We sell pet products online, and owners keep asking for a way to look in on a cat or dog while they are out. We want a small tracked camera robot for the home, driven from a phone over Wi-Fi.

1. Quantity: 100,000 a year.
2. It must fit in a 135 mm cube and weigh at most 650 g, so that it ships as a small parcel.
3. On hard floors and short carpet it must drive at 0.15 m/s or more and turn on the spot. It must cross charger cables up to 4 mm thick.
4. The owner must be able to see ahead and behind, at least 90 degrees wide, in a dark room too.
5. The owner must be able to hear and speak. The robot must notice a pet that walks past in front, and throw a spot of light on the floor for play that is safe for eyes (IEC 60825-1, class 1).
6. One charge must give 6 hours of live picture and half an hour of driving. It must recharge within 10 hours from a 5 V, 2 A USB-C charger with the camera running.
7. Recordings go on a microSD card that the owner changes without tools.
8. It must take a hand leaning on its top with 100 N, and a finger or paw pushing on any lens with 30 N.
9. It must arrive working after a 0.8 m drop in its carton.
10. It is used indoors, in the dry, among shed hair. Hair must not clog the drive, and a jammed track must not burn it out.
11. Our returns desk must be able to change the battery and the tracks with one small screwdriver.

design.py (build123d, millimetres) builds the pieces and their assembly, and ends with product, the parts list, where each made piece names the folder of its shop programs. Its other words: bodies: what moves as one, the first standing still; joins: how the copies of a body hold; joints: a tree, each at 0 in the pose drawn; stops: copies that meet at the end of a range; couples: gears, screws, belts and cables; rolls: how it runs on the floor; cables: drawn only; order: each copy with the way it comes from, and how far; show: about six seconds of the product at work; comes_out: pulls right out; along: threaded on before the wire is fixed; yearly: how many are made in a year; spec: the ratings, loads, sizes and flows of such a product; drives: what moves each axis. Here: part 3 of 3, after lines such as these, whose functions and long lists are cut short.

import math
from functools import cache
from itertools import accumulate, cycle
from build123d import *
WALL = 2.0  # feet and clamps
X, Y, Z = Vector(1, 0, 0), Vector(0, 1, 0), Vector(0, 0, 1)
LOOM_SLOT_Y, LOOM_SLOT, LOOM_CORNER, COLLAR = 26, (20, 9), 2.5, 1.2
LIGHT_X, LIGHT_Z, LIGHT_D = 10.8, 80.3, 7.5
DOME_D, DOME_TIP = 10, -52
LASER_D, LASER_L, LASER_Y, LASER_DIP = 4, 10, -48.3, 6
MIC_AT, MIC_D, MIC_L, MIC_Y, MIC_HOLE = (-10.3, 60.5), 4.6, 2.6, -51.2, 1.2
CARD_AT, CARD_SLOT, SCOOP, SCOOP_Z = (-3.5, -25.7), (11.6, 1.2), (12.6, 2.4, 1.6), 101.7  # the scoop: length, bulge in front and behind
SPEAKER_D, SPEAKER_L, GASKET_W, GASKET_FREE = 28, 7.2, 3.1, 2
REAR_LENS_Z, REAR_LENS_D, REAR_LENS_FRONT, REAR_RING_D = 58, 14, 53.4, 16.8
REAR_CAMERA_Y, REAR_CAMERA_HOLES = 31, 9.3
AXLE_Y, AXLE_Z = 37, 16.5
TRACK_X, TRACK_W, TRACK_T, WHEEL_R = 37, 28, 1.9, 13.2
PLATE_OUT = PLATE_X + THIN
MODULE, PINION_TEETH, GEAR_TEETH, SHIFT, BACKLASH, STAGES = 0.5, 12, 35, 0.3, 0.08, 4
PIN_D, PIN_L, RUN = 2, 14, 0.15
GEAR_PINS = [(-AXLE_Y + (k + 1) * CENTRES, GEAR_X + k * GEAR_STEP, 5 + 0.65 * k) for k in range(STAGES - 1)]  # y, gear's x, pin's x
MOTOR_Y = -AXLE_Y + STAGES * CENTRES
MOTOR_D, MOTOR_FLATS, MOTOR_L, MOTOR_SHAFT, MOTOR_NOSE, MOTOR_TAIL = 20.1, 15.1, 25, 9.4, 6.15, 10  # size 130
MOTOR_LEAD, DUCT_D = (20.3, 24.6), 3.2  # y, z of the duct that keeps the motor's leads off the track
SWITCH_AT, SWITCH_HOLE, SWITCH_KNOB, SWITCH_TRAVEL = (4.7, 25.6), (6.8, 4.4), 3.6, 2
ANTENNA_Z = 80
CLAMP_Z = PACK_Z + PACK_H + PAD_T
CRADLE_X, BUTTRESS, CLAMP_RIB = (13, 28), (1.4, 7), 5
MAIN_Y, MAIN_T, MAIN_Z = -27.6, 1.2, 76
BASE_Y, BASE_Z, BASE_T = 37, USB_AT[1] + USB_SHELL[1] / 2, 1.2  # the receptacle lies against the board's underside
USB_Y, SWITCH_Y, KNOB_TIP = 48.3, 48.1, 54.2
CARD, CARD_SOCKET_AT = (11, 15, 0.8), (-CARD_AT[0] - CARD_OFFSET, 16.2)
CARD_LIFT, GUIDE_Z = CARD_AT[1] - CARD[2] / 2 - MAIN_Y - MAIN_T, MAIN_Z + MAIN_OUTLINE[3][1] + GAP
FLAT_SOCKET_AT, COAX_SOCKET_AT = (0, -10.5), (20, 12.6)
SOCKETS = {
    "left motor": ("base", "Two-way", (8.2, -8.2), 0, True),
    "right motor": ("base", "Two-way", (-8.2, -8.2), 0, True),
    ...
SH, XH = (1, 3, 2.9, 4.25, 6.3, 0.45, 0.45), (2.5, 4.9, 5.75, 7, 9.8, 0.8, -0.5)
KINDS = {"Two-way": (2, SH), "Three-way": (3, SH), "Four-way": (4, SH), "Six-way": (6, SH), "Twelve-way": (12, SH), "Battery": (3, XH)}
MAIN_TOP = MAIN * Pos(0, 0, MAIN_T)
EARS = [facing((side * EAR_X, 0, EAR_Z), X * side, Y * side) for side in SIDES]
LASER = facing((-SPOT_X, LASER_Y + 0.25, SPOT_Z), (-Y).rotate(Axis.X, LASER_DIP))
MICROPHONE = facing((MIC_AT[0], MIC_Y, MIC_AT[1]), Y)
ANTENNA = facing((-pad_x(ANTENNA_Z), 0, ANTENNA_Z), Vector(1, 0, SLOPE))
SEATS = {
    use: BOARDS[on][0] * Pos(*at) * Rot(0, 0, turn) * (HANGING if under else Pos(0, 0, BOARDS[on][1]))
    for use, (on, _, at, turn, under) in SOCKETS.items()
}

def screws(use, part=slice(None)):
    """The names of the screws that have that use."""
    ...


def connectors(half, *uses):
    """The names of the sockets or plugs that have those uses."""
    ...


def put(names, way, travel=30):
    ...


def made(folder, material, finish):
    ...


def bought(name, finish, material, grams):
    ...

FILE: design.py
def connector(half, ways, sizes):
    series, grams = ("XH 3 A", 0.5) if sizes == XH else ("SH 1 A", 0.02 * (ways + 2))
    return bought(f"JST {series} {half}, {ways}-way", "#efe9d8 plastic", "PA6", grams)


def hinge(body, x, y):
    return {"name": body, "type": "hinge", "on": "hull", "moves": body, "at": [x, y, AXLE_Z], "axis": [1, 0, 0]}


BLACK, WHITE, PALE, GREY = "#171717 plastic", "#f6f6f8 plastic", "#dddfe5 plastic", "#c9cbd2 plastic"
POM, STEEL = "acetal (POM)", "cold-heading steel C10C"
MOTOR = "brushed DC motor size 130, 3.7 V 1.2 W, 10000 rpm, 1 A stalled, with D shaft and suppression capacitor"
FRONT_LENS = "M12 lens 118 degrees with infrared filter, in its holder"
BACK_CAMERA = "camera module 1080p with 118 degree M12 lens and flat-cable socket"
SLIDE_SWITCH = "right-angle slide switch SPDT 12 V 0.5 A"
LASER_UNIT = "laser module 650 nm 0.2 mW 3 V, under 0.39 mW in any single fault, 4 x 10"
BOARD_COPIES = {"base": "Base board-1", "main": "Main board-1", "light": "Front light board-1", "rear": "Rear light board-1"}
HANDS = [("left", 1, 1, "Left frame-1"), ("right", -1, 2, "Right frame-1")]
SHAFTS = [
    ("sprocket", TRACK_X, -AXLE_Y), ("idler", TRACK_X, AXLE_Y),
    *((f"gear {k + 1}", x, y) for k, (y, x, _) in enumerate(GEAR_PINS)), ("rotor", PLATE_OUT, MOTOR_Y),
]
STAGE = -GEAR_TEETH / PINION_TEETH
RATIO = STAGE**STAGES
MOTOR_RPM, MOTOR_RATED, MOTOR_STALL, EFFICIENCY = 10000, 0.0008, 0.0024, 0.9**STAGES


def gear_copies(n):
    return [f"Compound gear-{2 * k + n}" for k in range(STAGES - 1)]


def drive_steps(hand, side, n, frame):
    out = X * side
    steps = [put(frame, Z), put(f"Bush-{n}", -out), put(f"Bush-{n + 2}", out)]
    steps += [
        put([f"Motor-{n}", f"Motor shaft-{n}"], out, 40), put(f"Motor cap-{n}", out), put(screws("motor", slice(2 * n - 2, 2 * n)), out),
    ]
    steps += [put(f"Motor pinion-{n}", -out), put([f"Gear pin-{2 * k + n}" for k in range(STAGES - 1)], -out)]
    steps += [put(gear, -out) for gear in gear_copies(n)[::-1]]
    steps += [
        {"group": f"{hand} axle", "steps": [put(f"Drive axle-{n}", Z), put(f"Output gear-{n}", -out)]}, put(f"@{hand} axle", -out, 50),
    ]
    steps += [put([f"Sprocket-{n}", f"Idler-{n}"], out, 40), put(f"Idler pin-{n}", out, 40)]
    # Teeth and pins are greased before the cover goes on.
    steps += [put(f"Gear cover-{n}", -out), put(screws("case", slice(3 * n - 3, 3 * n)), -out)]
    return [{"group": f"{hand} drive", "steps": steps}]


def track_steps(hand, side, n, frame):
    out = X * side
    pair = slice(2 * n - 2, 2 * n)
    steps = [put(f"@{hand} drive", out), put(screws("frame", pair) + screws("bay", pair), out, 40)]
    return steps + [put(f"Track-{n}", out, 40), put([f"Wheel flange-{n}", f"Wheel flange-{n + 2}"], out)]

BASE_PLUGS = ("left motor", "right motor", "battery", "base loom")
MAIN_PLUGS = ("head loom", "laser", "microphone", "speaker", "to rear lights")
HEAD_STEPS = [
    {"group": "front lights", "steps": [
        put("Front light board-1", Y), put(["Front LED-1", "Front LED-2", "Status LED-1", "Motion sensor-1"], -Y),
        put(connectors("socket", "front lights"), Y), put(connectors("plug", "front lights"), Y)]},
    {"group": "main", "steps": [
        put("Main board-1", Y), put(["Processor-1", "Card socket-1", *connectors("socket", "to front lights", *MAIN_PLUGS)], Y),
        put("Thermal pad-1", Y),
        put(["Front lens-1", "Front glass-1"], -Y), put(screws("camera"), Y), put("Front lens seal-1", -Y)]},
    {"group": "face", "steps": [
        put("Face panel-1", Z), put(["Sensor dome-1", "Reflector-1", "Reflector-2", "Microphone-1"], Y, 45),
        put(["Laser-1", "Laser lens-1"], Y.rotate(Axis.X, LASER_DIP), 45), put("@front lights", Y, 45), put(screws("light"), Y),
        put("@main", Y, 45), put("Heat spreader-1", Y), put(screws("main"), Y),
        # The light board's lead hangs out past the main board's edge, and is plugged in on its open back.
        put(connectors("plug", "to front lights"), Y)]},
    {"group": "rear lights", "steps": [
        put("Rear light board-1", Y), put(["Rear LED-1", "Rear LED-2"], Y),
        put(connectors("socket", "rear lights"), -Y), put(connectors("plug", "rear lights"), -Y)]},
    {"group": "rear", "steps": [
        put("Rear bracket-1", Z), put(["Rear camera-1", "Rear glass-1"], -Y), put(screws("rear camera"), -Y),
        put("@rear lights", Y), put(screws("rear light"), Y), put("Rear lens seal-1", Y)]},
    {"group": "speaker ear", "steps": [put("Ear-1", X), put("Speaker gasket-1", -X), put("Speaker-1", -X)]},
    {"group": "clamp", "steps": [put("Battery clamp-1", Z), put("Battery pad-1", -Z)]},
    {"group": "head", "steps": [
        put("Head shell-1", Z), put("@speaker ear", X), put("Ear-2", -X), put(screws("ear"), Z, 45),
        {"put": ["Antenna-1"], "path": [[15, 0, 0], [0, 0, 30]]},
        {"put": ["@rear"], "path": [[0, -5, 0], [0, 0, 60]]}, put(screws("bracket"), Z, 60),
        put("Battery pack-1", Z, 60), put("@clamp", Z, 45), put(screws("clamp"), Z, 45),
        put("@face", Z, 60), put(screws("face"), Z, 70), {"put": connectors("plug", *MAIN_PLUGS), "path": [[0, 12, 0], [0, 0, 45]]},
        put(["Left shroud-1", "Right shroud-1"], -Z), put(screws("shroud"), -Z, 50),
        put("Cap-1", Z, 60), put(screws("cap"), -Z, 90)]},
]


def wire(points, d, colour):
    """A wire along straight runs, with bends of nearly four diameters."""
    points = [Vector(p) for p in points]
    ways = [(b - a).normalized() for a, b in zip(points, points[1:])]
    through = [(points[0], ways[0])]
    for corner, before, after in zip(points[1:], ways, ways[1:]):
        reach = max(3.7 * d, 2) * math.tan(math.radians(before.get_angle(after) / 2))
        through += [(corner - before * reach, before), (corner + after * reach, after)]
    through.append((points[-1], ways[-1]))
    return {
        "d": d, "finish": f"{colour} plastic",
        "through": [["hull", [round(v, 2) for v in at], [round(v, 3) for v in way]] for at, way in through],
    }


def pins(use, clear):
    """For each way of a plug, from pin 1 on: the place where its wire leaves, and one so far clear of it."""
    ways, (pitch, _, _, _, mated, _, offset) = KINDS[SOCKETS[use][1]]
    return [[(SEATS[use] * Pos(pitch * (k - (ways - 1) / 2), offset, z)).position for z in (mated, mated + clear)] for k in range(ways)]


def lead(starts, middle, ends, step, d, colours):
    """Wires side by side, one step apart along the middle points; between two plugs each joins pins of the same number."""
    shifts = [Vector(step) * (k - (len(starts) - 1) / 2) for k in range(len(starts))]
    return [
        wire([*start, *(Vector(p) + shift for p in middle), *end[::-1]], d, colour)
        for start, end, shift, colour in zip(starts, ends, shifts, cycle(colours))
    ]


def tails(place, points, way):
    """The two leads of a part: where each is soldered, and its first corner."""
    return [[(place * Pos(p)).position, (place * Pos(p)).position + Vector(way)] for p in points]


def motor_lead(hand, side):
    """Threaded through the frame's duct, then soldered to the motor's tags."""
    y, z = MOTOR_LEAD
    tags = [[
        (side * (PLATE_OUT + MOTOR_L - 3), MOTOR_Y + v, AXLE_Z + 8.7), (side * (40 + v / 2), MOTOR_Y + v + 2.5, z + 1),
    ] for v in (3.2, -3.2)]
    ends = pins(f"{hand} motor", 6)[::-side]
    middle = [(side * 38.5, y, z), (side * 17.6, y, z), (side * 13.2, 24.7, z), (side * 13.2, 24.7, ends[0][1].Z)]
    return lead(tags, middle, ends, (side * -0.6, -0.6, 0.6), 0.8, PAIR)


PAIR = ("red", "black")
RISER_Y, LOOM_X, BATTERY_X = LOOM_SLOT_Y - 2.7, SOCKETS["base loom"][2][0], SOCKETS["battery"][2][0]
LOOM_Z, BATTERY_LOOP_Z, LOOM_LOOP_Z = CLAMP_Z + WALL + CLAMP_RIB + 1.5, 8.5, 10
FLAT_Z, COAX = MAIN_Z + FLAT_SOCKET_AT[1] - 4.4, (MAIN_TOP * Pos(*COAX_SOCKET_AT, 1.2)).position

# Supply rails
#   VBUS 5 V 2 A: USB-C receptacle to the SLM6500 step-down charger (0.8 A), which reads the pack's thermistor, and through a diode to
#     the head.
#   VBAT 3.7 V 3 A: pack, battery lead and resettable fuse on the base board. A P-channel MOSFET joins it to the head only while VBUS is
#     absent, so the charge ends with the camera running.
#   The slide switch works two more MOSFETs: it is the only stop, and cuts both drives and the head while charging goes on.
#   VMOT 3.7 V 2 A: from VBAT to two DRV8837 bridges (1.8 A each, 1 A at stall).
#   VSYS 3.0 to 4.6 V, 1 A and 1.5 A at the peak: to the head through a resettable fuse of 1.5 A and two pairs of the loom (1 A a contact).
#   On the main board: an MT3608 lifts VSYS to 4 V from as low as 2 V, and a TLV62568 makes 3.3 V 1 A of that and limits a short in any
#     of the head's leads; 1.0 V 0.6 A and 1.8 V 0.2 A from two more TLV62568, 2.8 V 0.1 A for the image sensors from an AP2127.
# Loads and inputs
#   Left and right motor: a DRV8837 each, motor leads; a shorted bridge brakes. There are no encoders: the processor reads each motor's
#     current at a shunt of 0.2 ohm, through the loom, and stops one that draws over 0.6 A for a second.
#   Charge level: a divider on VBAT and the charger's end flag, through the loom; at 3.3 V the processor closes its recording.
#   Front fill LEDs, status LED and motion sensor: a MOSFET and two processor pins, six-way lead.
#   Rear fill LEDs and laser: a MOSFET each on the main board, two-way leads.
#   Speaker: PAM8302, two wires on ways 3 and 4 of a four-way plug.
#   Microphone: the processor's audio input, two wires on ways 1 and 2 of a three-way plug.
#   Front image sensor: on the main board. Rear camera: 12-way flat cable. Antenna: Wi-Fi module, U.FL lead.
CABLES = [
    *(cable for hand, side, n, frame in HANDS for cable in motor_lead(hand, side)),
    *lead(
        [[(BATTERY_X + x, 17.5, 61.8)] for x in (-2, 0, 2)], [(BATTERY_X, RISER_Y, z) for z in (61.8, BATTERY_LOOP_Z)],
        pins("battery", BASE_Z - XH[4] - BATTERY_LOOP_Z), (2, 0, 0), 1.2, (*PAIR, "yellow"),
    ),
    *lead(
        pins("head loom", 5), [(11, -7, LOOM_Z), (LOOM_X, 12, LOOM_Z), *((LOOM_X, RISER_Y, z) for z in (LOOM_Z, LOOM_LOOP_Z))],
        pins("base loom", BASE_Z - SH[4] - LOOM_LOOP_Z), X * -0.9, 0.7, ("red", "red", *["white"] * 8, "black", "black"),
    ),
    # Round the main board's edge, so that it is plugged in after both boards are screwed down
    *lead(
        pins("front lights", 2.5), [(9, -30, 74), (17, -31, 73.5), (26, -31, 73), (26, -17.5, 66.8)], pins("to front lights", 2.6),
        Z * 0.7, 0.6, ("red", *["white"] * 3, "black", "black"),
    ),
    *lead(pins("rear lights", 8), [(14, 22, 80)], pins("to rear lights", 8), (-0.8, 0, -0.6), 0.6, PAIR),
    *lead(tails(EARS[0], [(8.6, 7.4, SPEAKER_L - 2.1), (7.4, 8.6, SPEAKER_L - 2.1)], X * -16), [], pins("speaker", 10)[2:], X, 0.6, PAIR),
    *lead(
        tails(LASER, [(0.5, 0.4, -LASER_L), (-0.5, -0.4, -LASER_L)], Y * 4.6), [(-25.5, -33.5, 73.5), (-25.5, -12, 73.5)], pins("laser", 6),
        (-0.6, 0.6, -0.7), 0.6, PAIR,
    ),
    *lead(
        tails(MICROPHONE, [(0.5, -0.4, MIC_L), (-0.5, 0.4, MIC_L)], Y * 4.6), [(-25.5, -35, 67), (-25.5, -14, 67)],
        pins("microphone", 5)[:2], (-0.6, 0.6, -0.7), 0.6, PAIR,
    ),
    # The flat cable is 6.5 wide, and drawn by its thickness only
    wire([
        (0, MAIN_Y + MAIN_T + 0.8, FLAT_Z), (0, MAIN_Y + MAIN_T + 0.8, FLAT_Z - 4), (0, -19, FLAT_Z - 4), (0, -19, 76),
        (0, REAR_CAMERA_Y - 1.9, 76), (0, REAR_CAMERA_Y - 1.9, REAR_LENS_Z + 8.5),
    ], 0.3, "white"),
    wire([(ANTENNA * Pos(-4, 0, 0.3)).position, (-34, -12, ANTENNA_Z + 2), COAX - X * 6.5 + Y, COAX], 0.8, "grey"),
]

product = {
    "name": "Tracked pet camera robot",
    "yearly": 100000,
    "pieces": {
        "Cap": made("cap", "ABS", BLACK),
        "Head shell": made("head_shell", "ABS", PALE),
        "Face panel": made("face_panel", "ABS", BLACK),
        "Sensor dome": made("sensor_dome", "HDPE", "#0c0c0c plastic"),
        "Reflector": made("reflector", "ABS", "#e6e3dd plastic"),
        "Ear": made("ear", "ABS", PALE),
        "Rear bracket": made("rear_bracket", "ABS", BLACK),
        "Battery clamp": made("battery_clamp", "ABS", GREY),
        "Battery pad": made("battery_pad", "foam", "dark grey foam"),
        "Speaker gasket": made("speaker_gasket", "foam", "dark grey foam"),
        "Heat spreader": made("heat_spreader", "aluminium 5052-H32", "aluminium"),
        "Left shroud": made("left_shroud", "ABS", WHITE),
        "Right shroud": made("right_shroud", "ABS", WHITE),
        "Chassis": made("chassis", "ABS", PALE),
        "Bottom cover": made("bottom_cover", "ABS", PALE),
        "Left frame": made("left_frame", "ABS", GREY),
        "Right frame": made("right_frame", "ABS", GREY),
        "Gear cover": made("gear_cover", "ABS", GREY),
        "Motor cap": made("motor_cap", "ABS", GREY),
        "Motor pinion": made("motor_pinion", POM, "white plastic"),
        "Compound gear": made("compound_gear", POM, "white plastic"),
        "Output gear": made("output_gear", POM, "white plastic"),
        "Drive axle": made("drive_axle", STEEL, "steel"),
        "Idler pin": made("idler_pin", STEEL, "steel"),
        "Sprocket": made("sprocket", POM, BLACK),
        "Idler": made("idler", POM, BLACK),
        "Wheel flange": made("wheel_flange", POM, BLACK),
        "Track": made("track", "rubber NR", "black rubber"),
        "Main board": made("main_board", "FR4", "#15171a plastic"),
        "Front light board": made("front_light_board", "FR4", "#15171a plastic"),
        "Rear light board": made("rear_light_board", "FR4", "#12351f plastic"),
        "Base board": made("base_board", "FR4", "#12351f plastic"),
        "Motor": bought(MOTOR, "zinc steel", "steel", 16),
        "Motor shaft": bought(MOTOR, "steel", "steel", 1),
        "Battery pack": bought(
            "lithium-ion battery pack 1S2P 18650, 3.7 V 5200 mAh, with protection circuit and thermistor", "#2a62b8 plastic", "steel", 96,
        ),
        "Front lens": bought(FRONT_LENS, BLACK, "PC", 6),
        "Front glass": bought(FRONT_LENS, "#4a35a8 paint", "glass", 0.3),
        "Rear camera": bought(BACK_CAMERA, BLACK, "PC", 8),
        "Rear glass": bought(BACK_CAMERA, "#1a2030 paint", "glass", 0.2),
        "Front lens seal": bought("foam lens seal 11.8 x 15 x 2", "black foam", "foam", 0.02),
        "Rear lens seal": bought("self-adhesive foam lens seal 14 x 17 x 7.5", "black foam", "foam", 0.1),
        "Front LED": bought("fill LED 4 mm on a spacer, white 60 mA", "#f5dc2a plastic", "PC", 0.25),
        "Rear LED": bought("fill LED 3535, white 60 mA", "#e0d648 plastic", "PC", 0.05),
        "Status LED": bought("status LED 3 mm on a spacer, white 5 mA", "white plastic", "PC", 0.15),
        "Motion sensor": bought("digital PIR sensor TO-46 on a spacer, 3.3 V", "steel", "steel", 0.4),
        "Laser": bought(LASER_UNIT, "brass", "brass", 0.7),
        "Laser lens": bought(LASER_UNIT, "#c8201c plastic", "acrylic", 0.02),
        "Microphone": bought("electret microphone 4 x 1.5 in its rubber boot, 2 V", "black rubber", "rubber", 0.15),
        "Speaker": bought("speaker 28 mm 8 ohm 1 W", "zinc steel", "steel", 8),
        "Antenna": bought("self-adhesive flexible antenna 2.4 GHz with U.FL lead", "black plastic", "PET", 0.5),
        "Processor": bought("dual-input video processor QFN-88, 0.8 W", "black plastic", "bakelite", 0.3),
        "Thermal pad": bought("thermal pad 10 x 9 x 3, 3 W/mK", "#7fa6c9 rubber", "silicone", 0.5),
        "Card socket": bought("microSD socket Hirose DM3AT, push-push, ejects 4 mm", "steel", "steel", 0.4),
        "Memory card": bought("microSD card 32 GB", "black plastic", "PC", 0.25),
        "USB socket": bought("USB-C receptacle GCT USB4125, 6-pin, 5 V 3 A", "dark grey paint", "steel", 0.5),
        "Power switch": bought(SLIDE_SWITCH, "steel", "steel", 0.5),
        "Switch slider": bought(SLIDE_SWITCH, "white plastic", "PA6", 0.1),
        "Charge LED": bought("right-angle indicator LED, red 2 mA", "#3a2a2a plastic", "PC", 0.1),
        **{f"{kind} {half}": connector(half, *KINDS[kind]) for kind in KINDS for half in ("socket", "plug")},
        "Bush": bought("oiled sintered bronze bush 3 x 5 x 3", "bronze", "sintered bronze", 0.25),
        "Gear pin": {"bought": f"ISO2338 {PIN_D}x{PIN_L}"},
        "Screw": {"bought": "TAPPING 2x6"},
        "Long screw": {"bought": "TAPPING 2x8"},
        "Small screw": {"bought": "TAPPING 1.7x5"},
    },
    "bodies": {
        "hull": ["Chassis-1"],
        **{name: names for hand, side, n, frame in HANDS for name, names in (
            (f"{hand} sprocket", [f"Sprocket-{n}", f"Drive axle-{n}", f"Output gear-{n}", f"Wheel flange-{n}"]),
            (f"{hand} idler", [f"Idler-{n}", f"Wheel flange-{n + 2}"]),
            *((f"{hand} gear {k + 1}", [gear]) for k, gear in enumerate(gear_copies(n))),
            (f"{hand} rotor", [f"Motor shaft-{n}", f"Motor pinion-{n}"]))},
        "slider": ["Switch slider-1"],
        "card": ["Memory card-1"],
    },
    "joins": [
        *(join for hand, side, n, frame in HANDS for join in (
            [f"Motor pinion-{n}", f"Motor shaft-{n}", "press"], [f"Output gear-{n}", f"Drive axle-{n}", "press"],
            [f"Sprocket-{n}", f"Drive axle-{n}", "press"],
            [f"Wheel flange-{n}", f"Sprocket-{n}", "snap"], [f"Wheel flange-{n + 2}", f"Idler-{n}", "snap"],
            [f"Idler pin-{n}", frame, "press"],
            [f"Bush-{n}", frame, "press"], [f"Bush-{n + 2}", frame, "press"])),
        *([part, "Front light board-1", "solder"] for part in ("Front LED-1", "Front LED-2", "Status LED-1", "Motion sensor-1")),
        *([part, "Rear light board-1", "solder"] for part in ("Rear LED-1", "Rear LED-2")),
        *([part, "Main board-1", "solder"] for part in ("Processor-1", "Card socket-1")),
        *([part, "Base board-1", "solder"] for part in ("USB socket-1", "Power switch-1", "Charge LED-1")),
        *([*connectors("socket", use), BOARD_COPIES[SOCKETS[use][0]], "solder"] for use in SOCKETS),
        # A plug holds by its contacts' friction and comes out by hand
        *([*connectors("plug", use), *connectors("socket", use), "press"] for use in SOCKETS),
        # Each glass is part of its bought lens, and is held there as its maker holds it
        ["Front glass-1", "Front lens-1", "glue"], ["Rear glass-1", "Rear camera-1", "glue"],
        ["Rear lens seal-1", "Rear light board-1", "glue"],
        ["Laser-1", "Face panel-1", "glue"], ["Microphone-1", "Face panel-1", "press"],
        ["Antenna-1", "Head shell-1", "glue"], ["Battery pad-1", "Battery clamp-1", "glue"],
        # The thermal pad only clings until the spreader squeezes it
        ["Thermal pad-1", "Processor-1", "glue"],
    ],
    "joints": [
        *(hinge(f"{hand} {name}", side * x, y) for hand, side, n, frame in HANDS for name, x, y in SHAFTS),
        {
            "name": "power", "type": "slide", "on": "hull", "moves": "slider", "at": [SWITCH_AT[0], SWITCH_Y, SWITCH_AT[1]],
            "axis": [1, 0, 0], "range": [0, SWITCH_TRAVEL],
        },
        {
            "name": "card", "type": "slide", "on": "hull", "moves": "card", "at": [*CARD_AT, GUIDE_Z], "axis": [0, 0, 1],
            "range": [0, CARD[1] + 5], "comes_out": True,
        },
    ],
    "stops": [
        *({"joint": "power", "at": at, "between": ["Switch slider-1", "Power switch-1"]} for at in (0, SWITCH_TRAVEL)),
        {"joint": "card", "at": 0, "between": ["Memory card-1", "Card socket-1"]},
    ],
    "couples": [
        couple for hand, side, n, frame in HANDS
        for train in [[
            ("sprocket", f"Output gear-{n}"), *((f"gear {k + 1}", gear) for k, gear in enumerate(gear_copies(n))),
            ("rotor", f"Motor pinion-{n}"),
        ]]
        for couple in (
            *(
                {"follows": f"{hand} {b[0]}", "drive": f"{hand} {a[0]}", "ratio": STAGE, "between": [b[1], a[1]]}
                for a, b in zip(train, train[1:])
            ),
            {"follows": f"{hand} idler", "drive": f"{hand} sprocket", "between": [f"Idler-{n}", f"Sprocket-{n}"], "belt": f"Track-{n}"})
    ],
    # 138 rpm unloaded is 0.2 m/s; a track slips on the floor at 0.03 N m, before its motor stalls.
    "drives": [
        {
            "joint": f"{hand} sprocket", "by": [f"Motor-{n}", f"Motor shaft-{n}"], "rated": round(MOTOR_RATED * RATIO * EFFICIENCY, 3),
            "peak": round(MOTOR_STALL * RATIO * EFFICIENCY, 3), "speed": round(6 * MOTOR_RPM / RATIO),
        }
        for hand, side, n, frame in HANDS
    ],
    "rolls": {"along": [0, -1, 0], "wheels": [[f"{hand} sprocket", f"Sprocket-{n}"] for hand, side, n, frame in HANDS]},
    "cables": CABLES,
    "order": [
        *(step for hand in HANDS for step in drive_steps(*hand)),
        *HEAD_STEPS,
        {"group": "base board", "steps": [
            put("Base board-1", Z), put(["USB socket-1", "Charge LED-1"], -Z), put(["Power switch-1", "Switch slider-1"], -Z),
            put(connectors("socket", *BASE_PLUGS), -Z)]},
        put("Chassis-1", Z),
        *(step for hand in HANDS for step in track_steps(*hand)),
        # The head lies upside down with its two leads standing out of the collar; they pass the window into the empty, open bay.
        put("@head", Z, 60), put(screws("deck"), -Z, 45),
        # For service, the bottom cover, two plugs and the deck's four screws free the head; tracks, drives and cap are then in reach.
        {"put": ["@base board"], "path": [[0, -4, 0], [0, 0, -35]]}, put(screws("base"), -Z), put(connectors("plug", *BASE_PLUGS), -Z),
        put("Bottom cover-1", -Z, 40), put(screws("cover"), -Z),
        put("Memory card-1", Z, 35),
    ],
    "show": [
        {"move": {"power": SWITCH_TRAVEL}, "seconds": 0.5},
        {"light": True, "seconds": 0.5},
        {"move": {"roll": 200}, "seconds": 2.5},
        {"move": {"roll": 0}, "seconds": 2.5},
    ],
    "spec": {
        "grams": 567, "size": [114, 119, 117], "volts": 3.7,
        # A hand that leans on it, and a finger or a paw on either camera
        "loads": [
            {"on": "Cap-1", "newtons": 100, "way": [0, 0, -1]},
            {"on": "Face panel-1", "newtons": 30, "way": [0, 1, 0], "at": [0, DOME_TIP, LIGHT_Z - DOME_D]},
            {"on": "Rear camera-1", "newtons": 30, "way": [0, -1, 0]},
        ],
    },
}
